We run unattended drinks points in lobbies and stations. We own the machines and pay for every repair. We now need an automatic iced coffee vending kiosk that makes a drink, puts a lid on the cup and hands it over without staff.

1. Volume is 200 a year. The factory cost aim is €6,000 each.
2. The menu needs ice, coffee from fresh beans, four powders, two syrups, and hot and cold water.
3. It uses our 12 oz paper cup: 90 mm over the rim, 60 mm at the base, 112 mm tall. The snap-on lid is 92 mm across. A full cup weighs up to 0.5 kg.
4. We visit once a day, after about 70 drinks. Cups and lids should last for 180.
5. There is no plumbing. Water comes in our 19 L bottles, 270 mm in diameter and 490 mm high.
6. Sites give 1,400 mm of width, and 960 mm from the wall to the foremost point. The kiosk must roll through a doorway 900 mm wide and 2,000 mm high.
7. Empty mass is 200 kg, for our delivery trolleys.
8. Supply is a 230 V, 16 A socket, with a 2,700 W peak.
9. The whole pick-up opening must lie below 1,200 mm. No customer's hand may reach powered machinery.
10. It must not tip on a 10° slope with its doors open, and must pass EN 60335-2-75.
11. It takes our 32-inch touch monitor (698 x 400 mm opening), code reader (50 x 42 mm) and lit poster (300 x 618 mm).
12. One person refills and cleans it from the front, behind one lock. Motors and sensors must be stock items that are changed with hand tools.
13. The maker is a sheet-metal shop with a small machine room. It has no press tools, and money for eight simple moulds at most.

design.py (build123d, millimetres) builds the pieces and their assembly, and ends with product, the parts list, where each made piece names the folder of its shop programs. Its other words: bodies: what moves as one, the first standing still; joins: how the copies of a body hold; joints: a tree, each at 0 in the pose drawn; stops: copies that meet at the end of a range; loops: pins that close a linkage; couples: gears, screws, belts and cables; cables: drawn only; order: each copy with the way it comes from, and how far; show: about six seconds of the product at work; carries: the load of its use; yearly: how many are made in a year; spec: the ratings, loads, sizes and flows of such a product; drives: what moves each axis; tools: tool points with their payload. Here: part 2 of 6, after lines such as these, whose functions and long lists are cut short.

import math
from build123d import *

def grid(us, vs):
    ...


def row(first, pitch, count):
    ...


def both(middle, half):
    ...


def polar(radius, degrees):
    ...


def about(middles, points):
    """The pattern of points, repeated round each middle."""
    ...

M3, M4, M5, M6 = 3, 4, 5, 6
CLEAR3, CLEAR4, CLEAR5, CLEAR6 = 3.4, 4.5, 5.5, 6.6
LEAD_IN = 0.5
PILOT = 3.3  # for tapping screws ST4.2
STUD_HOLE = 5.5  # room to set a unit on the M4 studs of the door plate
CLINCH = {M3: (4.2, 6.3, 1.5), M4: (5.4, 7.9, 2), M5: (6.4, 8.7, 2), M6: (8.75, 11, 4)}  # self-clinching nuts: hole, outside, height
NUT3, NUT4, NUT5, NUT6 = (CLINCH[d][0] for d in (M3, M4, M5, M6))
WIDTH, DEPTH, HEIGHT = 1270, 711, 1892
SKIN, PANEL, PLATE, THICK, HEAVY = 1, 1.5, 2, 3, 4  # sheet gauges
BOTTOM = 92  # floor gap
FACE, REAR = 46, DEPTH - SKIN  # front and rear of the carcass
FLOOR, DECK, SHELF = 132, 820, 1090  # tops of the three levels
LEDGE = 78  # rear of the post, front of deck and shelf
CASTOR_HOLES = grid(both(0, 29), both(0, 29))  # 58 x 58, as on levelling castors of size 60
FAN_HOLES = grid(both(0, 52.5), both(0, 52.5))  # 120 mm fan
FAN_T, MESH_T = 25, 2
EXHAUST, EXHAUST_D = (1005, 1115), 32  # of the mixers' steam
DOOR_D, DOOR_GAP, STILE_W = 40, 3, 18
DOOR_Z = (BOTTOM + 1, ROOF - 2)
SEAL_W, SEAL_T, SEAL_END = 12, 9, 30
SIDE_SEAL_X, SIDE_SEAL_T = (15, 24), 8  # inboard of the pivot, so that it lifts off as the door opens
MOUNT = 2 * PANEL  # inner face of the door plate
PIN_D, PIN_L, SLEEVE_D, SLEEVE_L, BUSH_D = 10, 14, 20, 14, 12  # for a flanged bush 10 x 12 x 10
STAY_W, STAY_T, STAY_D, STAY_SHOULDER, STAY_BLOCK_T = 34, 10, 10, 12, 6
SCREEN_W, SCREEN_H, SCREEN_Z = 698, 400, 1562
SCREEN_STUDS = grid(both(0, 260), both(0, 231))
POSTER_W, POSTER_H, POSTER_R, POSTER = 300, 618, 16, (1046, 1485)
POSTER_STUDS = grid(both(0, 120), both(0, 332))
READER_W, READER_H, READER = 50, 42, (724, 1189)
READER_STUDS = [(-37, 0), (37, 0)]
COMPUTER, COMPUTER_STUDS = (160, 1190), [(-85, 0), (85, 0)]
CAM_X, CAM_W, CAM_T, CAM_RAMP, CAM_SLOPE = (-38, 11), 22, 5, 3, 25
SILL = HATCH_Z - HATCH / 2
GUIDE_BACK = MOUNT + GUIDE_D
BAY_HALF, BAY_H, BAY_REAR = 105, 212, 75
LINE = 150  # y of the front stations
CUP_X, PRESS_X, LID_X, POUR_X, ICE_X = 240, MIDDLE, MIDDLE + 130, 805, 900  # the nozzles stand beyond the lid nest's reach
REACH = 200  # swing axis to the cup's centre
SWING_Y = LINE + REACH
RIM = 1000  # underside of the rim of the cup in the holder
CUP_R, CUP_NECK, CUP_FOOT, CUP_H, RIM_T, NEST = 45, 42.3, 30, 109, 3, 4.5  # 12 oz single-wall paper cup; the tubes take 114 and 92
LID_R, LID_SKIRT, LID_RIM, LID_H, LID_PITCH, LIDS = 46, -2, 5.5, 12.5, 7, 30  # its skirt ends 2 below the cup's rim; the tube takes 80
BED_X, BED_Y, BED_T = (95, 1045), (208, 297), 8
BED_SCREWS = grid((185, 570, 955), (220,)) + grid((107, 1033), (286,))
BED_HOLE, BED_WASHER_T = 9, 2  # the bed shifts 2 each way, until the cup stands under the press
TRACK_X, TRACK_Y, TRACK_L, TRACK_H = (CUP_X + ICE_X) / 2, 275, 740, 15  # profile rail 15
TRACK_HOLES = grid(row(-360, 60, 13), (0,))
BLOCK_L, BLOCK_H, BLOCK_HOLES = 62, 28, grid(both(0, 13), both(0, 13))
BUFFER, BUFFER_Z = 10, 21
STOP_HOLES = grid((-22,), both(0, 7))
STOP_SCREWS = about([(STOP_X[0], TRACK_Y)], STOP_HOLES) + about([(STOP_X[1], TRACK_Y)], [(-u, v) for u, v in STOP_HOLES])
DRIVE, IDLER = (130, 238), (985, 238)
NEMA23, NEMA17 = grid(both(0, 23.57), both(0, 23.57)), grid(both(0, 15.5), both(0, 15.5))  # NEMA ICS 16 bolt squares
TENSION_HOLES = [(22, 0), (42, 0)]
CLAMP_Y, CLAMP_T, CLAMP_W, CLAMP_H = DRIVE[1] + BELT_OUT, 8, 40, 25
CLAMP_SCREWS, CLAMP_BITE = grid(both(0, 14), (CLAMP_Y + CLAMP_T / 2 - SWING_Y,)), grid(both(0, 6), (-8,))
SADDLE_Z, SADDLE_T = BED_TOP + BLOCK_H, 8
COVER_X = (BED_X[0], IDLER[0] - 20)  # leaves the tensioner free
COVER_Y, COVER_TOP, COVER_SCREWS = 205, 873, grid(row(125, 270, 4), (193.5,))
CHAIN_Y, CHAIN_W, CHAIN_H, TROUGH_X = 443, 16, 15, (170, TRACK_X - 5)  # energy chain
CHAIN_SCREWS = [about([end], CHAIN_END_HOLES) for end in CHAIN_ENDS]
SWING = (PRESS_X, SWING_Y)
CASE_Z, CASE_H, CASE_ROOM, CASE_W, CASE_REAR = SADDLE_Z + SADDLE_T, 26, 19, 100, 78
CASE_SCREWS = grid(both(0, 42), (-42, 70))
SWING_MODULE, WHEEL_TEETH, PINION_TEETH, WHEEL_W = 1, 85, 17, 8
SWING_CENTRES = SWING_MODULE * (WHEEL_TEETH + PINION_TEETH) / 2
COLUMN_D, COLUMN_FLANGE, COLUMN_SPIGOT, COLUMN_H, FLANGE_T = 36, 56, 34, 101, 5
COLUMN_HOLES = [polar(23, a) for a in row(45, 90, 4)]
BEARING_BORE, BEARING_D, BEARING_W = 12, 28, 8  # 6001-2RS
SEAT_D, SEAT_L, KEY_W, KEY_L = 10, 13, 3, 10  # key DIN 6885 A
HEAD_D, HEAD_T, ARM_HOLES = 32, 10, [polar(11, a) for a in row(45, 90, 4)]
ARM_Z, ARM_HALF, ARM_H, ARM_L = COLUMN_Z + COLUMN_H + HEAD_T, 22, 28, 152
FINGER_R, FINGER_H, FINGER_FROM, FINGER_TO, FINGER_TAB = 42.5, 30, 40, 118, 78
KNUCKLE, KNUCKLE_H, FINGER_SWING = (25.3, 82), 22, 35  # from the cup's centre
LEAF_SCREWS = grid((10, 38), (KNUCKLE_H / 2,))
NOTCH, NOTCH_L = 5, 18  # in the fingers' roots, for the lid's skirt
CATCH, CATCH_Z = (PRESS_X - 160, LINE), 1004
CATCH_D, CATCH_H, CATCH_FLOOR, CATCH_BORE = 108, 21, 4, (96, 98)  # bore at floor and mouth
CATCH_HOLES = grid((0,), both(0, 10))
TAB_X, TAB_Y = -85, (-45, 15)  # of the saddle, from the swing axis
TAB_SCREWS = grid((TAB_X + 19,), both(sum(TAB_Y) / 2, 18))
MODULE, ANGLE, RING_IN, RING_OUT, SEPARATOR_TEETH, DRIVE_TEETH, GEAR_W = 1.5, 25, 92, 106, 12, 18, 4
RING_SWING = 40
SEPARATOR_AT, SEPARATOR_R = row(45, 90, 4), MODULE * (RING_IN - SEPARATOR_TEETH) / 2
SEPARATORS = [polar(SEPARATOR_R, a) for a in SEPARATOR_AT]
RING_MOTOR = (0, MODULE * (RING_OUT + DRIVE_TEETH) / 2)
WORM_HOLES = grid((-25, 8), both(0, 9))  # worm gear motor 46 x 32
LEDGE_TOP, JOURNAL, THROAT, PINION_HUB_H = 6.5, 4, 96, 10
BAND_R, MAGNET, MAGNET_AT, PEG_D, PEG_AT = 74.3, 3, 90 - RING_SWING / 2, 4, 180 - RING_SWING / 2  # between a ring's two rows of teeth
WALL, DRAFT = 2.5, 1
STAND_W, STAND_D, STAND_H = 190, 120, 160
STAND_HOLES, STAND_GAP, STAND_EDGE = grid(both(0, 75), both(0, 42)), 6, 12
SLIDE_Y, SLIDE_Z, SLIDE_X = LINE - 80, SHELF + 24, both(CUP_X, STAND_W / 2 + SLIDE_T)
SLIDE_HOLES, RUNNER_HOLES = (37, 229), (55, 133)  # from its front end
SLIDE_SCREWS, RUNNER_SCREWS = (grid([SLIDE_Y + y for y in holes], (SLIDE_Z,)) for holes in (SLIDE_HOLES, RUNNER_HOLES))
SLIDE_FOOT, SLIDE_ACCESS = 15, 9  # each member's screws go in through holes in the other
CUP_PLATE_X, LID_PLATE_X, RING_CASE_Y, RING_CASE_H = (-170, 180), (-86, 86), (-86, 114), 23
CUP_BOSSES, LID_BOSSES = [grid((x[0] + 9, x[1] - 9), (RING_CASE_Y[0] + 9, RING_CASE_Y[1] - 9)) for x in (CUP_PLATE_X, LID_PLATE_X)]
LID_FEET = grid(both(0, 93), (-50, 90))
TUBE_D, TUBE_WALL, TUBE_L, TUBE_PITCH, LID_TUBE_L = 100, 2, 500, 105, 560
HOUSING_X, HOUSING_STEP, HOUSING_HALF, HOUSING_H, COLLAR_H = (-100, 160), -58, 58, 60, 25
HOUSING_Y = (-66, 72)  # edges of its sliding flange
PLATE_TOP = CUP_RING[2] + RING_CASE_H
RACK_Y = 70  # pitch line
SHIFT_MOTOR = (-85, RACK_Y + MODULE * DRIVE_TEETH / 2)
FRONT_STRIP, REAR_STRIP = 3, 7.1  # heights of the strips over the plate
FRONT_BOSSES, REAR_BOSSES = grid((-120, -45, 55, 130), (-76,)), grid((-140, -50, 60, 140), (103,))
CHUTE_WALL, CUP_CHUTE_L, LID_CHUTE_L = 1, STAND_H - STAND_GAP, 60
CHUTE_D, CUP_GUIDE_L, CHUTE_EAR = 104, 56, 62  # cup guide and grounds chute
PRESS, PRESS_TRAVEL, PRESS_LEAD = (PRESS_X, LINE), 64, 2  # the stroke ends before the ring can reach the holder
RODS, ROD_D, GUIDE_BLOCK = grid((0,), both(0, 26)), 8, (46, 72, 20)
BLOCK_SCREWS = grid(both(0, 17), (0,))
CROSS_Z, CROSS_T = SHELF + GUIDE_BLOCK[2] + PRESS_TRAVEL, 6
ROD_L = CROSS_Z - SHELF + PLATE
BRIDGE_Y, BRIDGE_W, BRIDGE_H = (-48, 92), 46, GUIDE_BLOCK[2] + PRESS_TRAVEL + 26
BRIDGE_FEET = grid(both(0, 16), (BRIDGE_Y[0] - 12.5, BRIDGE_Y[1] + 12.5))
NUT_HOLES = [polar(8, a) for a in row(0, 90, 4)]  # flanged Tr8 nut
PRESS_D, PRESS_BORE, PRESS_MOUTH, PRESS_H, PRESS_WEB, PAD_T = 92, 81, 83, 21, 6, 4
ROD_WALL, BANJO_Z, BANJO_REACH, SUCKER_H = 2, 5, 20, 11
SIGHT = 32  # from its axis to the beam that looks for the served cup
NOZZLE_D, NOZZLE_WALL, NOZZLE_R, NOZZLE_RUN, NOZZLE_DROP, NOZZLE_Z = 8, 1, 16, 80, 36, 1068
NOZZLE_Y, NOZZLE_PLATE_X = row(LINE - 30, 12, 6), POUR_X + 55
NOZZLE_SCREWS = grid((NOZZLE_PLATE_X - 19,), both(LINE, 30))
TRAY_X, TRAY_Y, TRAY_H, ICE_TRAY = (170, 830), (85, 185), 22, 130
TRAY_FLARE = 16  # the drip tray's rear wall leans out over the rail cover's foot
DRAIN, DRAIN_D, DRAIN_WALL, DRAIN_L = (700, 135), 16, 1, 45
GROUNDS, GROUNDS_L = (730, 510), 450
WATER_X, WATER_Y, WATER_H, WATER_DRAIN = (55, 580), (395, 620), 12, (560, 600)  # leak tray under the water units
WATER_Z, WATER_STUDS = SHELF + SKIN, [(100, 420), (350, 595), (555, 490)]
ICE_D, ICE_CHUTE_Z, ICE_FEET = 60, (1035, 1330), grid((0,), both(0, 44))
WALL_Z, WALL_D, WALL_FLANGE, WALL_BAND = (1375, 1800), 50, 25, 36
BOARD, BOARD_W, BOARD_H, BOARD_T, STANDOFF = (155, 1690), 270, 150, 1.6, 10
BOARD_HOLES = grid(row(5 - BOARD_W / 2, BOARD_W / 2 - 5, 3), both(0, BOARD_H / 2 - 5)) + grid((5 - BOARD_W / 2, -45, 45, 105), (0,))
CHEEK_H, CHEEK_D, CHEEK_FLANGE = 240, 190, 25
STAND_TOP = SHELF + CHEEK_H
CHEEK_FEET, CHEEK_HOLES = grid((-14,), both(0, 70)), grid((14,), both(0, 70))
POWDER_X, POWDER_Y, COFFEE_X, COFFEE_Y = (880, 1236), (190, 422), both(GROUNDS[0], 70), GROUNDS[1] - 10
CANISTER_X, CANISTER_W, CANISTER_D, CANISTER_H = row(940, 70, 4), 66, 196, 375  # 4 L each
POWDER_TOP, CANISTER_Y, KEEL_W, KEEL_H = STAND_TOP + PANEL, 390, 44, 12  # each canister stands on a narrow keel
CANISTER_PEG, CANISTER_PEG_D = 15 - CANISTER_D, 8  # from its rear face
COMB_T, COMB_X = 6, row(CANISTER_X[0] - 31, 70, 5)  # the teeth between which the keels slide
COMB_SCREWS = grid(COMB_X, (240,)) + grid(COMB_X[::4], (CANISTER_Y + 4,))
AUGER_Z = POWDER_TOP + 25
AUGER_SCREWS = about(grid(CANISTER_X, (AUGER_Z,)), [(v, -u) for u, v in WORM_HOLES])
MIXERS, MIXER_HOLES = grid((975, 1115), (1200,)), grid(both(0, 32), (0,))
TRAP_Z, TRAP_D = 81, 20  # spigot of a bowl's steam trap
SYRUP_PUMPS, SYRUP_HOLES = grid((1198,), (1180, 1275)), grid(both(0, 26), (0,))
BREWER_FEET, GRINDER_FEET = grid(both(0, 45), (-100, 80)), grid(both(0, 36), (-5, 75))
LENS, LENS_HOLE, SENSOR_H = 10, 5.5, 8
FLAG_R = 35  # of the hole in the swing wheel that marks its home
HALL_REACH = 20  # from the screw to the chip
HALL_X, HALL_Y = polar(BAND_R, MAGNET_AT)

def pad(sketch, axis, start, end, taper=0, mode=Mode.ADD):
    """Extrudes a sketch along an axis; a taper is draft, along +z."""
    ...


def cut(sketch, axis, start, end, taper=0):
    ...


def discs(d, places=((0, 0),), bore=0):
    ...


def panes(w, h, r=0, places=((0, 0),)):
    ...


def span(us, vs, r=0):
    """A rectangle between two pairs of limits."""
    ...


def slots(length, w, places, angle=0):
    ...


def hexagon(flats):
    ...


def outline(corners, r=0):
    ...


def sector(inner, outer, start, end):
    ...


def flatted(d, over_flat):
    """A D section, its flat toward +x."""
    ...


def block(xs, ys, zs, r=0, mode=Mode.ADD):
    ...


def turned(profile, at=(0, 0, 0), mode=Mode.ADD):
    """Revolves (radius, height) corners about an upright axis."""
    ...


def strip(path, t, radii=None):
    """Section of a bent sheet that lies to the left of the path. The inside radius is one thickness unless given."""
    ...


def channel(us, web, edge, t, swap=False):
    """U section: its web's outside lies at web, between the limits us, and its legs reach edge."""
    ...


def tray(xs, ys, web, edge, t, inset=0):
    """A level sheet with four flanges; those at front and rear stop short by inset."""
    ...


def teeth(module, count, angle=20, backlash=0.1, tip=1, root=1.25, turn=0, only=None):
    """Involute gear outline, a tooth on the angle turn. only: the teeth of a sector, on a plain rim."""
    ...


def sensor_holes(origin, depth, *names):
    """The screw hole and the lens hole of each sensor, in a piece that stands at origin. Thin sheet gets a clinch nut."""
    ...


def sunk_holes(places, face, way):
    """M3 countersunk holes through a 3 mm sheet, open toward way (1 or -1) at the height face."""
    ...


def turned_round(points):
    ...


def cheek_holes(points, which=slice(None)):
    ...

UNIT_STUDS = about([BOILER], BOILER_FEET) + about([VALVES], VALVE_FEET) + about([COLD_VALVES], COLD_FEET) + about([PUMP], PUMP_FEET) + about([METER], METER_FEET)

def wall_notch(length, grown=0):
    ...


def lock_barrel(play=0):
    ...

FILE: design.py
def make_bay_sill():
    with BuildPart() as sill:
        pad(channel(both(0, BAY_HALF - SKIN), 0, -14, SKIN), "y", GUIDE_BACK + 3, BAY_REAR)
    return sill.part


# ======== Carrier travel ========

def make_bed():
    level = ("z", 0, BED_T)
    with BuildPart() as bed:
        pad(span(BED_X, BED_Y, 4), *level)
        cut(discs(38.4, [DRIVE]), *level)
        cut(slots(21, 11, [IDLER]), *level)
        cut(discs(M5, about([DRIVE], NEMA23)), *level)
        cut(discs(M4, about([(TRACK_X, TRACK_Y)], TRACK_HOLES) + STOP_SCREWS + about([IDLER], TENSION_HOLES)), *level)
        cut(discs(BED_HOLE, BED_SCREWS), *level)
    return bed.part


def make_travel_stop():
    with BuildPart() as stop:
        pad(strip([(-32, 0), (0, 0), (0, BLOCK_H - 1)], HEAVY), "y", -14, 14)
        cut(discs(CLEAR4, STOP_HOLES), "z", 0, HEAVY)
        cut(discs(M4, [(0, BUFFER_Z)]), "x", -HEAVY, 0)
    return stop.part


def make_tensioner():
    with BuildPart() as plate:
        pad(span((-12, 54), both(0, 11), 3), "z", 0, THICK)
        cut(discs(5.2), "z", 0, THICK)
        cut(slots(12, CLEAR4, TENSION_HOLES), "z", 0, THICK)
    return plate.part


CLAMP_TAP_DEPTH = 10


def make_belt_block():
    with BuildPart() as clamp:
        block(both(0, CLAMP_W / 2), (0, CLAMP_T), (-CLAMP_H, 0))
        cut(discs(M3, grid([x for x, _ in CLAMP_SCREWS], (CLAMP_T / 2,))), "z", -CLAMP_TAP_DEPTH, 0)
        cut(discs(M3, CLAMP_BITE), "y", 0, CLAMP_T)
    return clamp.part


def make_saddle():
    """The carriage's plate, about the swing axis."""
    level = ("z", 0, SADDLE_T)
    with BuildPart() as saddle:
        pad(span(both(0, CASE_W / 2), (DRIVE[1] - SWING_Y, CASE_REAR), 8) + span((TAB_X, 0), TAB_Y, 4), *level)
        cut(discs(CLEAR4, about([(0, TRACK_Y - SWING_Y)], BLOCK_HOLES)), *level)
        cut(discs(CLEAR3, CLAMP_SCREWS), *level)
        cut(discs(M4, CASE_SCREWS + TAB_SCREWS), *level)
        cut(discs(16), *level)
    return saddle.part


def make_rail_cover():
    with BuildPart() as cover:
        pad(strip([(TRAY_Y[1] + 2, DECK), (COVER_Y, DECK), (COVER_Y, COVER_TOP - SKIN), (BED_Y[1], COVER_TOP - SKIN)], SKIN), "x", *COVER_X)
        cut(discs(CLEAR4, COVER_SCREWS), "z", DECK, DECK + SKIN)
    return cover.part


def make_chain_trough():
    with BuildPart() as trough:
        pad(channel(both(CHAIN_Y, CHAIN_W / 2 + 3), DECK, DECK + 10, SKIN), "x", *TROUGH_X)
    return trough.part


def make_chain_driver():
    """Under the gear case's rear screws, about the swing axis; it carries the chain's moving end."""
    rear = CHAIN_Y - SWING_Y + CHAIN_W / 2
    with BuildPart() as driver:
        pad(outline([(-58, 62), (-30, 62), (-30, CASE_REAR), (30, CASE_REAR), (30, 62), (50, 62), (50, rear), (-58, rear)], 3), "z", 0, THICK)
        cut(discs(CLEAR4, CASE_SCREWS[1::2]), "z", 0, THICK)
        cut(discs(M3, about(turned_round([SWING]), CHAIN_SCREWS[1])), "z", 0, THICK)
    return driver.part


CATCH_INSIDE = [(CATCH_BORE[1] / 2 + 1, CATCH_H), (CATCH_BORE[1] / 2, CATCH_H - 2), (CATCH_BORE[0] / 2, CATCH_FLOOR)]


def make_lid_nest():
    """Its steep wall gives a tilted lid nothing to hang on."""
    with BuildPart() as nest:
        turned([(0, 0), (CATCH_D / 2, 0), (CATCH_D / 2, CATCH_H), *CATCH_INSIDE, (0, CATCH_FLOOR)])
        cut(discs(CLEAR4, CATCH_HOLES), "z", 0, CATCH_FLOOR)
    return nest.part


def make_nest_bracket():
    """Its slots set the nest under the press."""
    leg, (front, rear), top = PRESS_X + TAB_X, [SWING_Y + y for y in TAB_Y], ("z", CATCH_Z - HEAVY, CATCH_Z)
    knee, (x, y) = leg - 20, CATCH
    with BuildPart() as bracket:
        pad(strip([(knee, top[1]), (leg - HEAVY, top[1]), (leg - HEAVY, CASE_Z), (PRESS_X - CASE_W / 2 - 2, CASE_Z)], HEAVY, (5, 5)), "y", front, rear)
        pad(outline([(knee, rear), (knee - 22, rear), (x - 20, y + 20), (x - 20, y - 20), (x + 20, y - 20), (knee, front - 15)]), *top)
        cut(slots(9.5, CLEAR4, about([SWING], TAB_SCREWS), 90), "z", CASE_Z, CASE_Z + HEAVY)
        cut(discs(NUT4, about([CATCH], CATCH_HOLES)), *top)
    return bracket.part


# ======== Arm swing ========

WHEEL_ROOM, MOTOR_PILOT = 90, 22.1  # the pilot of a NEMA 17 motor is 22
CASE_MOTOR_HOLES = about([(0, SWING_CENTRES)], NEMA17)


def case_outline():
    return span(both(0, CASE_W / 2), (-CASE_W / 2, CASE_REAR), 8)


def pinion_room():
    """Also takes the heads of the motor's screws."""
    return panes(44, 54, 7, [(0, SWING_CENTRES - 5)])


def case_room():
    return discs(WHEEL_ROOM) + pinion_room()


def make_gear_case():
    with BuildPart() as case:
        pad(case_outline(), "z", 0, CASE_H)
        cut(case_room(), "z", 0, CASE_ROOM)
        cut(discs(COLUMN_SPIGOT), "z", 0, CASE_H)
        cut(discs(MOTOR_PILOT, [(0, SWING_CENTRES)]), "z", 0, CASE_H)
        cut(discs(CLEAR3, CASE_MOTOR_HOLES), "z", 0, CASE_H)
        cut(discs(CLEAR4, CASE_SCREWS), "z", 0, CASE_H)
        cut(discs(M4, COLUMN_HOLES), "z", 0, CASE_H)
        sensor_holes((*SWING, CASE_Z), CASE_H - CASE_ROOM, "swing home")
    return case.part


SPIGOT_L, COLUMN_BORE = CASE_H - CASE_ROOM, 24
COLUMN_OUTSIDE = [(COLUMN_SPIGOT / 2 - 0.03 - LEAD_IN, 0), (COLUMN_SPIGOT / 2 - 0.03, LEAD_IN), (COLUMN_SPIGOT / 2 - 0.03, SPIGOT_L), (COLUMN_FLANGE / 2, SPIGOT_L),
                  (COLUMN_FLANGE / 2, SPIGOT_L + FLANGE_T), (COLUMN_D / 2, SPIGOT_L + FLANGE_T), (COLUMN_D / 2, COLUMN_H - LEAD_IN), (COLUMN_D / 2 - LEAD_IN, COLUMN_H)]
SEAT_R = BEARING_D / 2 - 0.01  # 28 N7
BEARING_SEAT = [(SEAT_R + LEAD_IN, 0), (SEAT_R, LEAD_IN), (SEAT_R, BEARING_W), (COLUMN_BORE / 2, BEARING_W)]


def make_column():
    with BuildPart() as column:
        turned(COLUMN_OUTSIDE + [(r, COLUMN_H - z) for r, z in BEARING_SEAT] + BEARING_SEAT[::-1])
        cut(discs(CLEAR4, COLUMN_HOLES), "z", SPIGOT_L, SPIGOT_L + FLANGE_T)
    return column.part


SHOULDER_D, SHAFT_TOP, SHAFT_END, KEY_Z, TAP_DEPTH = 16.5, COLUMN_H + HEAD_T, 0.5 - SEAT_L, -6.3, 11
SHAFT_OUTSIDE = [(SEAT_D / 2 - 0.51, SHAFT_END), (SEAT_D / 2 - 0.01, SHAFT_END + 0.5), (SEAT_D / 2 - 0.01, 0.5), (BEARING_BORE / 2 - 0.5, 0.5), (BEARING_BORE / 2, 1),
                 (BEARING_BORE / 2, COLUMN_H), (SHOULDER_D / 2, COLUMN_H), (SHOULDER_D / 2, COLUMN_H + 2), (HEAD_D / 2, COLUMN_H + 2), (HEAD_D / 2, SHAFT_TOP),
                 (4.95, SHAFT_TOP), (4.95, SHAFT_TOP + 1.5), (4.45, SHAFT_TOP + 2)]
KEY_DEPTH, HUB_KEY_DEPTH = 1.8, 1.4


def make_swing_shaft():
    with BuildPart() as shaft:
        turned([(0, SHAFT_END), *SHAFT_OUTSIDE, (0, SHAFT_TOP + 2)])
        cut(discs(M4), "z", SHAFT_END, SHAFT_END + TAP_DEPTH)
        cut(discs(M4, ARM_HOLES), "z", COLUMN_H + 2, SHAFT_TOP)
        cut(slots(KEY_L, KEY_W, [(0, KEY_Z)], 90), "x", SEAT_D / 2 - KEY_DEPTH, SEAT_D / 2)
    return shaft.part


SPACER_D, SPACER_WALL, SPACER_L = 16, 1.5, COLUMN_H - 2 * BEARING_W


def make_bearing_spacer():
    return tube(SPACER_D, SPACER_WALL, SPACER_L)


BACKLASH = 0.06


def make_swing_wheel():
    with BuildPart() as wheel:
        pad(teeth(SWING_MODULE, WHEEL_TEETH, backlash=BACKLASH), "z", 0, WHEEL_W)
        pad(discs(SHOULDER_D), "z", WHEEL_W, SEAT_L)
        turned([(0, 0), (SEAT_D / 2 + 0.3, 0), (SEAT_D / 2, 0.3), (SEAT_D / 2, SEAT_L - 0.3), (SEAT_D / 2 + 0.3, SEAT_L), (0, SEAT_L)], mode=Mode.SUBTRACT)
        block((0, SEAT_D / 2 + HUB_KEY_DEPTH), both(0, KEY_W / 2), (0, SEAT_L), mode=Mode.SUBTRACT)
        cut(discs(LENS_HOLE, [(0, FLAG_R)]), "z", 0, WHEEL_W)
    return wheel.part


PINION_W, PINION_HUB, PINION_L, PINION_BORE, GRUB_Z = 10, 14, 17, 5, 13.5


def make_swing_pinion():
    with BuildPart() as pinion:
        pad(teeth(SWING_MODULE, PINION_TEETH, backlash=BACKLASH), "z", 0, PINION_W)
        pad(discs(PINION_HUB), "z", PINION_W, PINION_L)
        cut(discs(PINION_BORE), "z", 0, PINION_L)
        cut(discs(M3, [(0, GRUB_Z)]), "x", 0, PINION_HUB)
    return pinion.part


LEAF_HOLES = about([(KNUCKLE[1] - REACH, RIM - FINGER_H - ARM_Z)], LEAF_SCREWS)


def make_arm():
    """About the swing axis, pointing to the front."""
    with BuildPart() as arm:
        pad(channel(both(0, ARM_HALF), THICK, THICK - ARM_H, THICK), "y", -ARM_L, ARM_HALF)
        cut(discs(10.2), "z", 0, THICK)
        cut(discs(CLEAR4, ARM_HOLES), "z", 0, THICK)
        cut(discs(M3, LEAF_HOLES), "x", 0, ARM_HALF)
    return arm.part


def make_finger():
    """One half of the band that carries the cup by its rim, about the cup's axis."""
    on_band = lambda angle, on: tuple(a + b for a, b in zip(polar(FINGER_R, 90 - angle), polar(on, -angle)))
    root = (ARM_HALF - FINGER_R * math.sin(math.radians(FINGER_FROM))) / math.cos(math.radians(FINGER_FROM))
    corner = FINGER_R * math.tan(math.radians(FINGER_TO - FINGER_FROM) / 2)
    with BuildPart() as finger:
        path = [(ARM_HALF, FINGER_TAB), on_band(FINGER_FROM, root), on_band(FINGER_FROM, corner), on_band(FINGER_TO, 3)]
        pad(strip(path, PANEL, (PANEL, FINGER_R)), "z", *both(0, FINGER_H / 2))
        start = Vector(on_band(FINGER_FROM, -1.5))
        inner, outer = (tuple(start + Vector(polar(by, 90 - FINGER_FROM)))[:2] for by in (-5, 5))
        for edge in both(0, FINGER_H / 2):  # both edges, since the left finger is the right one turned over
            cut(outline([inner, outer, (outer[0], start.Y + NOTCH_L), (ARM_HALF - 5, start.Y + NOTCH_L)]), "z", *both(edge, NOTCH))
    return finger.part


# ======== Cup and lid dispensers, about the drop ring's axis, on its floor ========

RING_RIM = MODULE * (RING_OUT / 2 - 1.25)
RING_SCREWS = about([RING_MOTOR], turned_round(WORM_HOLES))
SHIFT_SCREWS = about([SHIFT_MOTOR], WORM_HOLES)
CEILING = RING_CASE_H - WALL


def stop_slot():
    """Its ends stop the ring gear's peg."""
    play = 0.4
    short = math.degrees(play / BAND_R)
    with BuildSketch() as sketch:
        SlotArc(Edge.make_three_point_arc(*[polar(BAND_R, PEG_AT + a) for a in (short, RING_SWING / 2, RING_SWING - short)]), PEG_D + 2 * play)
    return sketch.sketch


def ring_floor(xs, bosses, throat):
    level = ("z", -THICK, 0)
    pad(span(xs, RING_CASE_Y, 5), *level)
    cut(discs(throat), *level)
    cut(discs(JOURNAL + 0.3, SEPARATORS), *level)
    cut(discs(11, [RING_MOTOR]), *level)
    cut(discs(CLEAR4, bosses), *level)
    cut(discs(M3, grid(both(0, HALL_X + HALL_REACH), (HALL_Y,))), *level)
    cut(stop_slot(), *level)
    sunk_holes(RING_SCREWS, 0, 1)


def make_cup_floor():
    with BuildPart() as floor:
        ring_floor(CUP_PLATE_X, CUP_BOSSES, THROAT)
        cut(discs(NUT4, STAND_HOLES), "z", -THICK, 0)
    return floor.part


def make_lid_floor():
    with BuildPart() as floor:
        ring_floor(both(0, 100), LID_BOSSES, THROAT)
        cut(discs(CLEAR4, LID_FEET), "z", -THICK, 0)
    return floor.part


def ring_case(xs, bosses):
    """An open shell with the ring gear's guide wall, screw bosses, and the separators' upper journals."""
    pad(span(xs, RING_CASE_Y, 5), "z", 0, RING_CASE_H, DRAFT)
    cut(span((xs[0] + WALL, xs[1] - WALL), (RING_CASE_Y[0] + WALL, RING_CASE_Y[1] - WALL), 5 - WALL), "z", 0, CEILING, DRAFT)
    lean = CEILING * math.tan(math.radians(DRAFT / 2))
    guide = RING_RIM + 0.3
    with BuildPart(mode=Mode.PRIVATE) as wall:
        turned([(guide, 0), (guide + 1.5, 0), (guide + 1.5 + lean, CEILING), (guide - lean, CEILING)])
        cut(span(both(0, 65), (0, 90)), "z", 0, CEILING, DRAFT)  # way for the outer teeth
    add(wall.part)
    for x, y in bosses:
        turned([(PILOT / 2 + 0.1, 0), (4.25, 0), (4.25 + lean, CEILING), (PILOT / 2 + 0.1 - lean, CEILING)], (x, y, 0))
    for x, y in SEPARATORS:
        turned([(JOURNAL / 2 + 0.15, CEILING - 3), (4, CEILING - 3), (4, CEILING), (JOURNAL / 2 + 0.15, CEILING)], (x, y, 0))
    keeper = PINION_HUB_H + 0.7  # a collar keeps the drive pinion on its shaft
    turned([(3.6, keeper), (5.4, keeper), (5.4 + lean, CEILING), (3.6 - lean, CEILING)], (*RING_MOTOR, 0))
    cut(discs(THROAT), "z", CEILING, RING_CASE_H)


def make_dispenser_plate():
    top, lean = RING_CASE_H, 0.15
    with BuildPart() as plate:
        ring_case(CUP_PLATE_X, CUP_BOSSES)
        for y in (HOUSING_Y[0] - 1.3, HOUSING_Y[1] + 1.3):  # ribs that guide the housing
            block((-160, 160), both(y, 1), (top, top + 2.2))
        block((HOUSING_X[1], HOUSING_X[1] + 3), (-56, -36), (top, top + WALL))  # its two stops
        block((HOUSING_STEP - TUBE_PITCH - 3, HOUSING_STEP - TUBE_PITCH), (-65, -54), (top, top + WALL))
        for places, height in ((FRONT_BOSSES, FRONT_STRIP), (REAR_BOSSES, REAR_STRIP)):
            foot = height - REAR_STRIP - WALL  # every boss is as long as the rear ones
            for x, y in places:
                turned([(0, foot), (4.25, foot), (4.25 + lean, 0), (4.25, height), (0, height)], (x, y, top))
            cut(discs(PILOT, places), "z", top + foot, top + height)
        for x, y in CUP_BOSSES[:2]:  # pegs on the left corners
            turned([(1.65, 0), (3.65, 0), (3.65 - lean, 9), (1.65 + lean, 9)], (x, y, top))
        cut(discs(12, [SHIFT_MOTOR]), "z", CEILING, top)
    return plate.part


def collars(places, z):
    """Sockets that the tubes are pushed into."""
    lean = COLLAR_H * math.tan(math.radians(0.6))
    outer, inner = TUBE_D / 2 + 2.9, TUBE_D / 2 + 0.3
    for x, y in places:
        turned([(inner, 0), (outer, 0), (outer - lean, COLLAR_H), (inner + lean, COLLAR_H)], (x, y, z))


def make_lid_housing():
    with BuildPart() as housing:
        ring_case(LID_PLATE_X, LID_BOSSES)
        collars([(0, 0)], RING_CASE_H)
    return housing.part


TUBES = [(0, 0), (TUBE_PITCH, 0)]


def housing_body(inset, top):
    """The main box and the narrower one at its left."""
    with BuildPart() as body:
        pad(span((HOUSING_STEP + inset, HOUSING_X[1] - inset), both(0, HOUSING_HALF - inset), 5 - inset), "z", 0, top, DRAFT)
        pad(span((HOUSING_X[0] + inset, 0), both(0, HOUSING_HALF - 8 - inset), 5 - inset), "z", 0, top, DRAFT)
    return body.part


def make_tube_housing():
    pitch, slope = math.pi * MODULE, math.tan(math.radians(ANGLE)) * MODULE
    half, root, tip = pitch / 4 - 0.1, RACK_Y - 1.25 * MODULE, RACK_Y + MODULE
    flank = [(-half - 1.25 * slope, root), (slope - half, tip), (half - slope, tip), (half + 1.25 * slope, root)]
    rack = about(grid(row(SHIFT_MOTOR[0] - 2 * pitch, pitch, 28), (0,)), flank)
    with BuildPart() as housing:
        add(housing_body(0, HOUSING_H))
        block((HOUSING_STEP, HOUSING_X[1]), (HOUSING_Y[0], 0), (0, WALL))
        block(HOUSING_X, (0, HOUSING_Y[1]), (0, WALL))
        pad(outline([(rack[0][0], root - 2), *rack, (rack[-1][0], root - 2)]), "z", WALL, WALL + 3)
        add(housing_body(WALL, HOUSING_H - WALL), mode=Mode.SUBTRACT)
        cut(discs(THROAT, TUBES), "z", HOUSING_H - WALL, HOUSING_H)
        collars(TUBES, HOUSING_H)
        cut(panes(30, 44, 0, [(TUBE_PITCH / 2, 0)]), "z", HOUSING_H, HOUSING_H + COLLAR_H, -DRAFT)  # opened where they meet
    return housing.part


def make_front_strip():
    with BuildPart() as guide:
        pad(span((-150, 165), (-84, -60), 3), "z", 0, THICK)
        cut(discs(CLEAR4, FRONT_BOSSES), "z", 0, THICK)
    return guide.part


def make_rear_strip():
    """Holds the housing down and carries the motor that shifts it."""
    with BuildPart() as guide:
        pad(span((-150, 165), (61, 111), 3), "z", 0, THICK)
        cut(discs(CLEAR4, REAR_BOSSES), "z", 0, THICK)
        cut(discs(11, [SHIFT_MOTOR]), "z", 0, THICK)
        sunk_holes(SHIFT_SCREWS, 0, -1)
        sensor_holes((CUP_X, LINE, PLATE_TOP + REAR_STRIP), THICK, "first tube", "second tube")
    return guide.part


def make_ring_gear():
    with BuildPart() as ring:
        pad(teeth(MODULE, RING_OUT, ANGLE, 0.2, turn=90, only=range(-15, 4)), "z", 0, GEAR_W)
        cut(teeth(MODULE, RING_IN, ANGLE, -0.2, 1.25, 0.75, SEPARATOR_AT[0]), "z", 0, GEAR_W)
        pad(discs(PEG_D, [polar(BAND_R, PEG_AT)]), "z", 0.5 - THICK, 0)
        cut(discs(MAGNET - 0.08, [polar(BAND_R, MAGNET_AT)]), "z", 0, MAGNET + 0.1)
    return ring.part


HUB_R, LEDGE_R, WEDGE_ARC, LEDGE_ARC = 13, SEPARATOR_R - CUP_NECK - 0.4, (220, 430), (70, 200)
WEDGE = (0.9, 5.5)  # thick at tip and heel; the gap between two rims is 1.5
CUP_WEDGE_Z, LID_WEDGE_Z = (LEDGE_TOP + rim + 0.3 for rim in (RIM_T, LID_RIM))


def separator(wedge_z):
    """Its ledge carries the stack. As it turns the ledge leaves, and a wedge lifts the stack off the lowest rim."""
    with BuildPart() as wheel:
        pad(teeth(MODULE, SEPARATOR_TEETH, ANGLE, 0.2), "z", 0, GEAR_W + 0.5)
        pad(discs(2 * HUB_R), "z", GEAR_W + 0.5, LEDGE_TOP)
        pad(sector(HUB_R - 1, LEDGE_R, *LEDGE_ARC), "z", GEAR_W + 0.5, LEDGE_TOP)
        pad(sector(HUB_R - 2.2, HUB_R, *WEDGE_ARC), "z", LEDGE_TOP, wedge_z)
        pad(sector(HUB_R - 2.2, LEDGE_R, *WEDGE_ARC), "z", wedge_z, wedge_z + WEDGE[1] + 1)
        slope = (WEDGE[1] - WEDGE[0]) / (2 * LEDGE_R)
        split(bisect_by=Plane((0, 0, wedge_z + sum(WEDGE) / 2), z_dir=(*polar(slope, WEDGE_ARC[1] - 10), 1)), keep=Keep.BOTTOM)
        turned([(0, 2.5), (4.8, 2.5), (5, LEDGE_TOP), (HUB_R - 2.2, LEDGE_TOP), (HUB_R - 1.95, CEILING), (0, CEILING)], mode=Mode.SUBTRACT)
        turned([(0, -2.5), (JOURNAL / 2, -2.5), (JOURNAL / 2, 0), (JOURNAL / 2 + 0.15, 0), (JOURNAL / 2 + 0.15, 2.5), (JOURNAL / 2 - 0.05, CEILING - 0.3), (0, CEILING - 0.3)])
    return wheel.part


def make_separator():
    return separator(CUP_WEDGE_Z)


def make_lid_separator():
    return separator(LID_WEDGE_Z)

def make_drive_pinion():
    with BuildPart() as pinion:
        pad(teeth(MODULE, DRIVE_TEETH, ANGLE, 0.2), "z", 0, GEAR_W)
        pad(discs(11), "z", GEAR_W, PINION_HUB_H, DRAFT)
        cut(flatted(5.92, 5.46), "z", 0, PINION_HUB_H)  # pressed on the gear motor's D shaft 6
    return pinion.part


def tube(d, wall, length):
    with BuildPart() as cut_off:
        pad(discs(d, bore=d - 2 * wall), "z", 0, length)
    return cut_off.part


def make_cup_tube():
    return tube(TUBE_D, TUBE_WALL, TUBE_L)


def make_lid_tube():
    return tube(TUBE_D, TUBE_WALL, LID_TUBE_L)


def make_cup_chute():
    return tube(TUBE_D, CHUTE_WALL, CUP_CHUTE_L)


def make_cup_guide():
    return tube(CHUTE_D, CHUTE_WALL, CUP_GUIDE_L)


def make_chute_flange():
    ears = grid(both(0, CHUTE_EAR), (0,))
    with BuildPart() as flange:
        pad(discs(CHUTE_D + 14) + slots(2 * CHUTE_EAR + 20, 20, [(0, 0)]), "z", 0, PLATE)
        cut(discs(CHUTE_D + 0.4) + discs(STUD_HOLE, ears), "z", 0, PLATE)
    return flange.part


def make_lid_chute():
    return tube(TUBE_D, TUBE_WALL, LID_CHUTE_L)


def hat(us, height, foot, t):
    """Section of a bridge that stands on two feet; us are its legs' outsides."""
    a, b = us[0] + t, us[1] - t
    return strip([(us[0] - foot, 0), (a, 0), (a, height - t), (b, height - t), (b, 0), (us[1] + foot, 0)], t)


def make_cup_stand():
    with BuildPart() as stand:
        pad(channel(both(0, STAND_W / 2), STAND_H, STAND_GAP, THICK), "y", *both(0, STAND_D / 2))
        cut(discs(TUBE_D + 0.4), "z", STAND_H - THICK, STAND_H)
        cut(discs(CLEAR4, STAND_HOLES), "z", STAND_H - THICK, STAND_H)
        cut(discs(M4, about([(-LINE, -SHELF)], RUNNER_SCREWS)), "x", *both(0, STAND_W / 2))
    return stand.part


def make_stand_face():
    """Welded to the stand's front, it keeps the legs square and is the drawer's grip."""
    with BuildPart() as face:
        pad(span(both(0, STAND_W / 2), (STAND_GAP, STAND_H), 2), "y", -PLATE, 0)
        cut(span(both(0, STAND_W / 2 - STAND_EDGE), (0, STAND_H - STAND_EDGE), 2), "y", -PLATE, 0)
    return face.part


def make_slide_angle():
    """Carries a slide of the drawer on the shelf."""
    half = (SLIDE_HOLES[1] - SLIDE_HOLES[0]) / 2
    with BuildPart() as angle:
        pad(strip([(-SLIDE_FOOT - 7, 0), (0, 0), (0, SLIDE_Z - SHELF + SLIDE_ACCESS)], THICK), "y", *both(0, half + 10))
        cut(discs(M4, grid((-SLIDE_FOOT,), both(0, half))), "z", 0, THICK)
        cut(discs(M4, grid(both(0, half), (SLIDE_Z - SHELF,))), "x", -THICK, 0)
        cut(discs(SLIDE_ACCESS, grid({c for y in RUNNER_HOLES for c in both(0, y - sum(SLIDE_HOLES) / 2)}, (SLIDE_Z - SHELF,))), "x", -THICK, 0)
    return angle.part


# ======== Lid press, about its axis ========

ROD_BORE, SCREW_BORE, RECESS_D, RECESS_H = ROD_D + 0.1, 8.5, 24, 4


def guide_outline():
    return panes(*GUIDE_BLOCK[:2], 4)


def make_guide_block():
    h = GUIDE_BLOCK[2]
    with BuildPart() as guide:
        pad(guide_outline(), "z", 0, h)
        cut(discs(ROD_BORE, RODS), "z", 0, h)
        cut(discs(SCREW_BORE), "z", 0, h)
        cut(discs(RECESS_D), "z", h - RECESS_H, h)
        cut(discs(CLEAR4, BLOCK_SCREWS), "z", 0, h)
    return guide.part


ROD_OUTSIDE = [(ROD_D / 2 - 0.4, 0), (ROD_D / 2, 0.4), (ROD_D / 2, ROD_L - 0.4), (ROD_D / 2 - 0.4, ROD_L)]


def make_press_rod():
    """Hollow: the vacuum passes through it."""
    bore = ROD_D / 2 - ROD_WALL
    with BuildPart() as rod:
        turned([(bore, 0), *ROD_OUTSIDE, (bore, ROD_L)])
        cut(discs(M5), "z", 0, TAP_DEPTH)
        cut(discs(M5), "z", ROD_L - TAP_DEPTH, ROD_L)
    return rod.part


def make_crosshead():
    with BuildPart() as head:
        pad(panes(24, 70, 4), "z", 0, CROSS_T)
        cut(discs(10.6), "z", 0, CROSS_T)
        cut(discs(CLEAR3, NUT_HOLES[1::2]), "z", 0, CROSS_T)
        cut(discs(CLEAR5, RODS), "z", 0, CROSS_T)
    return head.part


def make_press_bridge():
    top = ("z", BRIDGE_H - PLATE, BRIDGE_H)
    with BuildPart() as bridge:
        pad(hat(BRIDGE_Y, BRIDGE_H, 19, PLATE), "x", *both(0, BRIDGE_W / 2))
        cut(discs(22.4), *top)
        cut(discs(CLEAR3, NEMA17), *top)
        cut(discs(CLEAR4, BRIDGE_FEET), "z", 0, PLATE)
        sensor_holes((*PRESS, SHELF), PLATE, "press up", "press down")
    return bridge.part


SIGHT_HOLES, SENSOR_NUT_HOLES = [(-SIGHT, 0), (SIGHT, 0)], [(-SIGHT, LENS), (SIGHT, -LENS)]
PRESS_HOLES = {CLEAR5: RODS, 9: BLOCK_SCREWS, 8: SIGHT_HOLES, 7.5: SENSOR_NUT_HOLES}  # for the suction cups, the shelf's nuts and the sensor's beam, either way round
PRESS_INSIDE = [(PRESS_MOUTH / 2, 0), (PRESS_BORE / 2, 2), (PRESS_BORE / 2, PRESS_H - PRESS_WEB)]


def make_press_ring():
    with BuildPart() as ring:
        turned([*PRESS_INSIDE, (0, PRESS_H - PRESS_WEB), (0, PRESS_H), (PRESS_D / 2, PRESS_H), (PRESS_D / 2, 0)])
        for d, places in PRESS_HOLES.items():
            cut(discs(d, places), "z", 0, PRESS_H)
    return ring.part


def make_press_pad():
    """Gives a millimetre as the lid is pressed home."""
    return tube(PRESS_D, (PRESS_D - PRESS_MOUTH) / 2, PAD_T)


# ======== Nozzles, trays, chutes and stands ========

def make_nozzle():
    """From its hose end at +x to its mouth under the origin."""
    with BuildPart() as nozzle:
        with BuildLine(Plane.XZ):
            FilletPolyline((NOZZLE_RUN, 0), (0, 0), (0, -NOZZLE_DROP), radius=NOZZLE_R)
        with BuildSketch(Plane.YZ.offset(NOZZLE_RUN)):
            Circle(NOZZLE_D / 2)
            Circle(NOZZLE_D / 2 - NOZZLE_WALL, mode=Mode.SUBTRACT)
        sweep()
    return nozzle.part


def make_nozzle_plate():
    """A comb: each nozzle's hole is slit open to the lower edge."""
    ys, z, edge = [y - LINE for y in NOZZLE_Y], NOZZLE_Z - SHELF + PLATE, -34
    with BuildPart() as plate:
        pad(strip([(0, edge), (0, 0), (-28, 0)], HEAVY), "y", *both(0, 42))
        cut(discs(NOZZLE_D + 0.2, grid(ys, (z,))) + panes(HEAVY, z - edge, 0, grid(ys, ((z + edge) / 2,))), "x", -HEAVY, 0)
        cut(discs(M4, about([(-NOZZLE_PLATE_X, -LINE)], NOZZLE_SCREWS)), "z", -HEAVY, 0)
    return plate.part


def drip_pan(xs, ys, h=TRAY_H, studs=()):
    """About its drain. Its corners are welded tight; they are drawn open, as they leave the brake."""
    with BuildPart() as pan:
        tray(xs, ys, 0, h, SKIN)
        cut(discs(DRAIN_D + 0.2), "z", 0, SKIN)
        if studs:
            cut(discs(M4, studs), "z", 0, SKIN)
    return pan.part


def make_drip_tray():
    """About its drain. The rear wall leans out behind the last nozzle. Its corners are welded tight; they are drawn open."""
    (left, right), (fore, aft), gap = [x - DRAIN[0] for x in TRAY_X], [y - DRAIN[1] for y in TRAY_Y], 2 * SKIN
    with BuildPart() as pan:
        pad(channel((left, right), 0, TRAY_H, SKIN), "y", fore + gap, aft - gap)
        pad(strip([(fore, TRAY_H), (fore, 0), (aft, 0), (aft + TRAY_FLARE, TRAY_H)], SKIN), "x", left + gap, right - gap)
        for x in (left, right - SKIN):
            pad(outline([(aft - gap, gap), (aft + TRAY_FLARE - gap, TRAY_H), (aft - gap, TRAY_H)]), "x", x, x + SKIN)
        cut(discs(DRAIN_D + 0.2), "z", 0, SKIN)
    return pan.part


def make_ice_tray():
    return drip_pan(both(0, ICE_TRAY / 2), both(0, ICE_TRAY / 2))


def make_leak_tray():
    """The water units stand on pressed-in studs, which leave no open hole."""
    return drip_pan([x - WATER_DRAIN[0] for x in WATER_X], [y - WATER_DRAIN[1] for y in WATER_Y], WATER_H, about(turned_round([WATER_DRAIN]), UNIT_STUDS + WATER_STUDS))


def make_drain():
    return tube(DRAIN_D, DRAIN_WALL, DRAIN_L)


def make_grille():
    """The floor of the pickup bay; it stands in the drip tray."""
    height = SILL - DECK - SKIN
    with BuildPart() as grille:
        pad(channel((TRAY_Y[0] + 3 - LINE, TRAY_Y[1] - 3 - LINE), height, 0, SKIN), "x", *both(0, BAY_HALF))
        cut(slots(60, 4.5, grid(row(-84, 14, 13), (sum(TRAY_Y) / 2 - LINE,)), 90), "z", height - SKIN, height)
    return grille.part


def make_grounds_chute():
    """It hangs under the deck on two knurled nuts, and comes out downward for washing."""
    return tube(CHUTE_D, CHUTE_WALL, GROUNDS_L)


def make_ice_chute():
    return tube(ICE_D, CHUTE_WALL, ICE_CHUTE_Z[1] - ICE_CHUTE_Z[0])


def make_ice_flange():
    with BuildPart() as flange:
        pad(panes(80, 106, 10), "z", 0, PLATE)
        cut(discs(ICE_D + 0.4), "z", 0, PLATE)
        cut(discs(CLEAR4, ICE_FEET), "z", 0, PLATE)
    return flange.part


def make_stand_cheek():
    with BuildPart() as cheek:
        pad(strip([(-CHEEK_FLANGE, 0), (PANEL, 0), (PANEL, CHEEK_H - PANEL), (CHEEK_FLANGE, CHEEK_H - PANEL)], PANEL), "y", *both(0, CHEEK_D / 2))
        cut(discs(CLEAR4, CHEEK_FEET), "z", 0, PANEL)
        cut(discs(PILOT, CHEEK_HOLES), "z", CHEEK_H - PANEL, CHEEK_H)
        cut(panes(110, 140, 15, [(0, CHEEK_H / 2)]), "x", 0, PANEL)
    return cheek.part


def make_powder_panel():
    """Mixers and syrup pumps hang on its front, canisters stand on it, and their motors sit behind it."""
    (front, rear), top = POWDER_Y, POWDER_TOP
    with BuildPart() as panel:
        pad(strip([(rear, top + 62), (rear, top), (front, top), (front, SHELF + 45)], PANEL), "x", *POWDER_X)
        cut(discs(42, MIXERS) + discs(TRAP_D + 4, about(MIXERS, [(0, TRAP_Z)])) + discs(33, SYRUP_PUMPS), "y", front, front + PANEL)
        cut(discs(PILOT, about(MIXERS, MIXER_HOLES) + about(SYRUP_PUMPS, SYRUP_HOLES)), "y", front, front + PANEL)
        cut(discs(CLEAR4, cheek_holes(CHEEK_HOLES, slice(0, 1))), "z", STAND_TOP, top)
        cut(discs(PILOT, COMB_SCREWS) + discs(CANISTER_PEG_D + 0.8, grid(CANISTER_X, (CANISTER_Y + CANISTER_PEG,))), "z", STAND_TOP, top)
        cut(discs(11, grid(CANISTER_X, (AUGER_Z,))), "y", rear, rear + PANEL)
        cut(discs(CLEAR3, AUGER_SCREWS), "y", rear, rear + PANEL)
    return panel.part


def make_canister_comb():
    """Its flared slots lead each canister onto its coupling, and their ends stop it where its peg drops into the panel."""
    front, rear, half, flare = POWDER_Y[0] + 4, CANISTER_Y + 0.5, KEEL_W / 2 + 0.4, 10
    slot = [(-half - flare, front), (half + flare, front), (half, front + 30), (half, rear), (-half, rear), (-half, front + 30)]
    with BuildPart() as comb:
        pad(span((COMB_X[0] - 6, COMB_X[-1] + 6), (front, rear + 14)), "z", 0, COMB_T)
        for x in CANISTER_X:
            cut(outline(about([(x, 0)], slot)), "z", 0, COMB_T)
        cut(discs(CLEAR4, COMB_SCREWS), "z", 0, COMB_T)
    return comb.part


OUTLET_Y = -62  # the grinder's outlet and the brewer's funnel, from the grounds chute


def make_grinder_plate():
    with BuildPart() as plate:
        pad(panes(COFFEE_X[1] - COFFEE_X[0], CHEEK_D, 5, [(0, COFFEE_Y - GROUNDS[1])]), "z", 0, HEAVY)
        cut(discs(CLEAR4, about([(-GROUNDS[0], -GROUNDS[1])], cheek_holes(CHEEK_HOLES, slice(1, 2)))), "z", 0, HEAVY)
        cut(discs(M4, GRINDER_FEET), "z", 0, HEAVY)
        cut(discs(40, [(0, OUTLET_Y)]), "z", 0, HEAVY)
    return plate.part


def make_control_board():
    with BuildPart() as board:
        pad(panes(BOARD_W, BOARD_H), "z", 0, BOARD_T)
        cut(discs(3.2, BOARD_HOLES), "z", 0, BOARD_T)
    return board.part


# ======== Fasteners and other standard parts ========

def screw(d, length, head, socket):
    """head: its profile from the rim to the axis."""
    with BuildPart() as bolt:
        turned([(0, -length), (0.39 * d, -length), (d / 2, 0.12 * d - length), (d / 2, 0), *head])
        cut(hexagon(socket), "z", 0.45 * head[-1][1], head[-1][1])
    return bolt.part


def make_cap_screw(d, length):
    r, socket = {M3: (2.75, 2.5), M4: (3.5, 3), M5: (4.25, 4)}[d]
    return screw(d, length, [(r, 0), (r, 0.9 * d), (0.9 * r, d), (0, d)], socket)


def make_button_screw(d, length):
    r, socket = {M3: (2.85, 2), M4: (3.8, 2.5), M6: (5.25, 4)}[d]
    return screw(d, length, [(r, 0), (r, 0.08 * d), (0.9 * r, 0.22 * d), (0.62 * socket, 0.55 * d), (0, 0.55 * d)], socket)


def make_sunk_screw():
    with BuildPart() as bolt:
        turned([(0, -6), (1.2, -6), (1.5, -5.7), (1.5, -1.86), (3.36, 0), (0, 0)])
        cut(hexagon(2), "z", -1.1, 0)
    return bolt.part


def make_tapping_screw(length):
    with BuildPart() as bolt:
        turned([(0, -length), (0.4, -length), (2.1, 3.4 - length), (2.1, 0), (4, 0), (4, 2), (2.6, 3.5), (0, 3.5)])
        cut(panes(4, 0.9) + panes(0.9, 4), "z", 1.8, 3.5)
    return bolt.part


def make_set_screw():
    with BuildPart() as grub:
        turned([(0, -4), (1.15, -4), (1.5, -3.64), (1.5, 0), (0, 0)])
        cut(hexagon(1.5), "z", -1.5, 0)
    return grub.part


def make_weld_stud(length):
    with BuildPart() as stud:
        turned([(0, 0), (2.75, 0), (2.75, 1), (M4 / 2, 1), (M4 / 2, length), (0, length)])
    return stud.part


def make_clinch_stud(length):
    with BuildPart() as stud:
        turned([(0, 0), (M4 / 2, 0), (M4 / 2, length - 0.48), (1.55, length), (0, length)])
    return stud.part


def make_shoulder_screw():
    with BuildPart() as bolt:
        turned([(0, -8), (2.4, -8), (M6 / 2, -7.4), (M6 / 2, 0), (STAY_D / 2, 0), (STAY_D / 2, STAY_SHOULDER), (8, STAY_SHOULDER), (8, STAY_SHOULDER + 2), (0, STAY_SHOULDER + 2)])
        cut(hexagon(5), "z", STAY_SHOULDER - 2, STAY_SHOULDER + 2)
    return bolt.part


def make_nylon_nut(d):
    flats, body, h, collar, mouth = {M4: (7, 3.2, 5, 3.3, 2.8), M5: (8, 4.7, 6.2, 3.75, 3.2)}[d]
    with BuildPart() as nut:
        pad(hexagon(flats), "z", 0, body)
        turned([(0, body), (collar, body), (mouth, h), (0, h)])
        cut(discs(d), "z", 0, h)
    return nut.part


def make_knurled_nut():
    with BuildPart() as nut:
        turned([(M4 / 2, 0), (4, 0), (4, 5.2), (8, 5.2), (8, 9.2), (M4 / 2, 9.2)])
    return nut.part


def make_security_screw():
    with BuildPart() as bolt:
        add(make_button_screw(M6, 12))
        pad(discs(1.6), "z", 0, 3)
    return bolt.part


def make_magnet():
    with BuildPart() as magnet:
        pad(discs(MAGNET), "z", 0, MAGNET)
        chamfer(magnet.edges().filter_by(GeomType.CIRCLE), 0.15)
    return magnet.part


def make_edge_trim(way, t):
    """A U-shaped strip round an opening in a sheet whose top is z = 0."""
    grown = lambda by: panes(way[0] + 2 * by, way[1] + 2 * by, 10 + by)
    with BuildPart() as trim:
        pad(grown(3), "z", -t - 1.5, 1.5)
        cut(grown(4) - grown(0), "z", -t, 0)
        cut(grown(-1.5), "z", -t - 1.5, 1.5)
    return trim.part


def make_notch_trim(length):
    """The same strip along a notch of the slotted wall."""
    with BuildPart() as trim:
        pad(wall_notch(length, 3), "z", -SKIN - 1.5, 1.5)
        cut(wall_notch(length, 4) - wall_notch(length), "z", -SKIN, 0)
        cut(wall_notch(length, -1.5) + span(both(0, length), (-3, 2 * WALL_D)), "z", -SKIN - 1.5, 1.5)
    return trim.part


def make_flange_nut():
    with BuildPart() as nut:
        pad(hexagon(7), "z", 0, 4.6)
        pad(discs(10), "z", 0, 0.8)
        cut(discs(M4), "z", 0, 4.6)
    return nut.part


def make_clinch_nut(d):
    shank, outside, h = CLINCH[d]
    with BuildPart() as nut:
        turned([(d / 2, -0.9), (shank / 2, -0.9), (shank / 2, 0), (outside / 2, 0), (outside / 2, h), (d / 2, h)])
    return nut.part


def make_standoff():
    with BuildPart() as standoff:
        pad(hexagon(5.5), "z", 0, STANDOFF)
        pad(discs(M3), "z", -6, 0)
        cut(discs(M3), "z", STANDOFF - 6, STANDOFF)
    return standoff.part


def make_buffer():
    with BuildPart() as buffer:
        turned([(0, -6), (M4 / 2, -6), (M4 / 2, 0), (BUFFER / 2, 0), (BUFFER / 2, BUFFER), (0, BUFFER)])
    return buffer.part


def make_bush():
    with BuildPart() as bush:
        turned([(PIN_D / 2 + 0.02, -1), (9, -1), (9, 0), (BUSH_D / 2 + 0.015, 0), (BUSH_D / 2 + 0.015, 9), (PIN_D / 2 + 0.02, 9)])
    return bush.part


def make_inner_ring():
    return tube(17.1, (17.1 - BEARING_BORE) / 2, BEARING_W)


def make_outer_ring():
    return tube(BEARING_D, (BEARING_D - 17.7) / 2, BEARING_W)


def make_key():
    with BuildPart() as key:
        pad(slots(KEY_L, KEY_W, [(0, KEY_Z)], 90), "x", SEAT_D / 2 - KEY_DEPTH, SEAT_D / 2 - KEY_DEPTH + KEY_W)
    return key.part


WASHER_T, WASHER4_T = 1.6, 0.8


def make_earth_washer():
    """Lies round the flange of a weld stud, and gives the lug a flat seat."""
    return tube(12, (12 - 6.4) / 2, WASHER_T)


def make_washer(bore, d, t):
    return tube(d, (d - bore) / 2, t)


# ======== Bought units of the cabinet and doors ========

CASTOR_PLATE = 4


def castor_head():
    pad(panes(73, 73, 6), "z", -CASTOR_PLATE, 0)
    cut(discs(CLEAR6, CASTOR_HOLES), "z", -CASTOR_PLATE, 0)
    turned([(0, -CASTOR_PLATE), (24, -CASTOR_PLATE), (29, -9), (29, -16), (0, -16)])


def castor_wheel(d, trail):
    with BuildPart() as wheel:
        pad(discs(d, [(-trail, d / 2 - BOTTOM)], 8), "y", -13, 13)
        fillet(wheel.edges().filter_by(GeomType.CIRCLE).sort_by(SortBy.RADIUS)[-2:], 4)
    return wheel.part


def make_levelling_castor():
    with BuildPart() as castor:
        castor_head()
        pad(outline([(-26, -16), (44, -16), (44, -66), (0, -66), (-22, -79), (-38, -70)], 5), "y", -21, 21)
        cut(discs(56, [(-26, 25 - BOTTOM)]), "y", -13.5, 13.5)
        block((8, 46), (-22, 22), (-42, -26), mode=Mode.SUBTRACT)
        pad(discs(8, [(-26, 25 - BOTTOM)]), "y", -22.5, 22.5)
        cut(discs(12, [(24, 0)]), "z", -66, -26)
    return castor.part


def make_levelling_wheel():
    return castor_wheel(50, 26)


def make_levelling_foot():
    with BuildPart() as foot:
        turned([(0, -80), (19, -80), (19, -69), (6, -69), (6, -42), (15, -42), (15, -27), (0, -27)], (24, 0, 0))
    return foot.part


def make_swivel_castor():
    with BuildPart() as castor:
        castor_head()
        pad(outline([(-27, -16), (27, -16), (-16, -70), (-33, -64)], 5), "y", -17, 17)
        block((-40, 40), (-14, 14), (-80, -20), mode=Mode.SUBTRACT)
        pad(discs(8, [(-22, 32 - BOTTOM)]), "y", -21, 21)
    return castor.part


def make_swivel_wheel():
    return castor_wheel(64, 22)


def make_door_seal():
    """Drawn free; the flange of the shut door squeezes it by a third."""
    with BuildPart() as seal:
        block((SEAL_END, WIDTH - SEAL_END), (FACE - SEAL_T, FACE), (0, SEAL_W))
    return seal.part


def make_side_seal():
    """Drawn free; the side's front flange squeezes it by a quarter."""
    with BuildPart() as seal:
        block(SIDE_SEAL_X, (DOOR_D, DOOR_D + SIDE_SEAL_T), both(0, (DOOR_Z[1] - DOOR_Z[0]) / 2 - SEAL_W))
    return seal.part


def make_vent_screen():
    """Frame and stays; its gauze isn't drawn."""
    with BuildPart() as screen:
        pad(panes(276, 204, 3), "y", -MESH_T, 0)
        cut(panes(84, 190, 2, grid(row(-90, 90, 3), (0,))), "y", -MESH_T, 0)
    return screen.part


def make_fan_screen():
    """Its gauze isn't drawn."""
    with BuildPart() as screen:
        pad(panes(120, 120, 6) - discs(114) + panes(4, 118), "y", -MESH_T, 0)
        cut(discs(CLEAR4, FAN_HOLES), "y", -MESH_T, 0)
    return screen.part


def make_exhaust():
    """Its gauze isn't drawn."""
    with BuildPart() as spigot:
        pad(discs(EXHAUST_D + 14, bore=EXHAUST_D - 8), "y", -MESH_T, 0)
        pad(discs(EXHAUST_D - 4, bore=EXHAUST_D - 8), "y", -25, 0)
    return spigot.part


def make_screen_chassis():
    with BuildPart() as chassis:
        pad(panes(60, 484, 3, grid([x for x, _ in SCREEN_STUDS[::2]], (0,))), "y", MOUNT, MOUNT + PLATE)
        pad(panes(740, 438), "y", MOUNT, 46)
        cut(discs(STUD_HOLE, SCREEN_STUDS), "y", 0, 46)
        cut(panes(5, 50, 0, grid(row(-150, 20, 16), (-90, 110))), "y", 43, 46)
    return chassis.part


def make_screen_glass():
    with BuildPart() as glass:
        pad(panes(SCREEN_W - 1, SCREEN_H - 1, 3), "y", -0.5, MOUNT)
    return glass.part


def make_light_panel():
    with BuildPart() as light:
        pad(panes(POSTER_W + 24, POSTER_H + 70, 5), "y", 0, PLATE)
        pad(panes(POSTER_W + 24, POSTER_H + 24), "y", 0, 14)
        cut(discs(STUD_HOLE, POSTER_STUDS), "y", 0, PLATE)
    return light.part


def make_reader():
    with BuildPart() as reader:
        pad(panes(READER_W - 0.6, READER_H - 0.6, 2), "y", -1, MOUNT)
        cut(panes(READER_W - 10, READER_H - 10, 2), "y", -1, -0.2)
        pad(panes(88, 50, 4), "y", MOUNT, MOUNT + PLATE)
        pad(panes(56, 48, 4), "y", MOUNT, 34)
        cut(discs(STUD_HOLE, READER_STUDS), "y", 0, 34)
    return reader.part


def make_computer():
    with BuildPart() as computer:
        pad(panes(186, 60, 4), "y", MOUNT, MOUNT + PLATE)
        pad(panes(150, 110, 5), "y", MOUNT, 34)
        cut(panes(4, 90, 0, grid(row(-60, 12, 11), (0,))), "y", 30, 34)
        cut(discs(STUD_HOLE, COMPUTER_STUDS), "y", 0, 34)
    return computer.part


CAM_Y = LEDGE + 0.3


def make_lock_housing():
    with BuildPart() as housing:
        pad(panes(34, 92, 4), "y", -7, 0)
        pad(lock_barrel(), "y", 0, 70)
        pad(sector(6.5, 10.4, 210, 420), "y", 70, 76)
        cut(discs(12.1), "y", -7, 76)
    return housing.part


def make_lock_handle():
    """The T-handle with its key in it, its spindle and the lug that ends its quarter turn."""
    with BuildPart() as handle:
        pad(outline([(-7.1, -42), (-7.1, 42), (-18, 42), (-24, 14), (-24, -14), (-18, -42)], 2), "x", -13, 13)
        pad(discs(17), "y", -26, -20)
        pad(span((-34, -26), both(0, 4)) + span((-54, -33), both(0, 11), 7), "x", -1, 1)
        pad(discs(12), "y", -8, CAM_Y)
        pad(sector(5, 10, 150, 210), "y", 70.1, 76)
        pad(panes(8, 8), "y", CAM_Y, CAM_Y + CAM_T - 0.2)
        cut(discs(M6), "y", CAM_Y - 10, CAM_Y + CAM_T)
    return handle.part
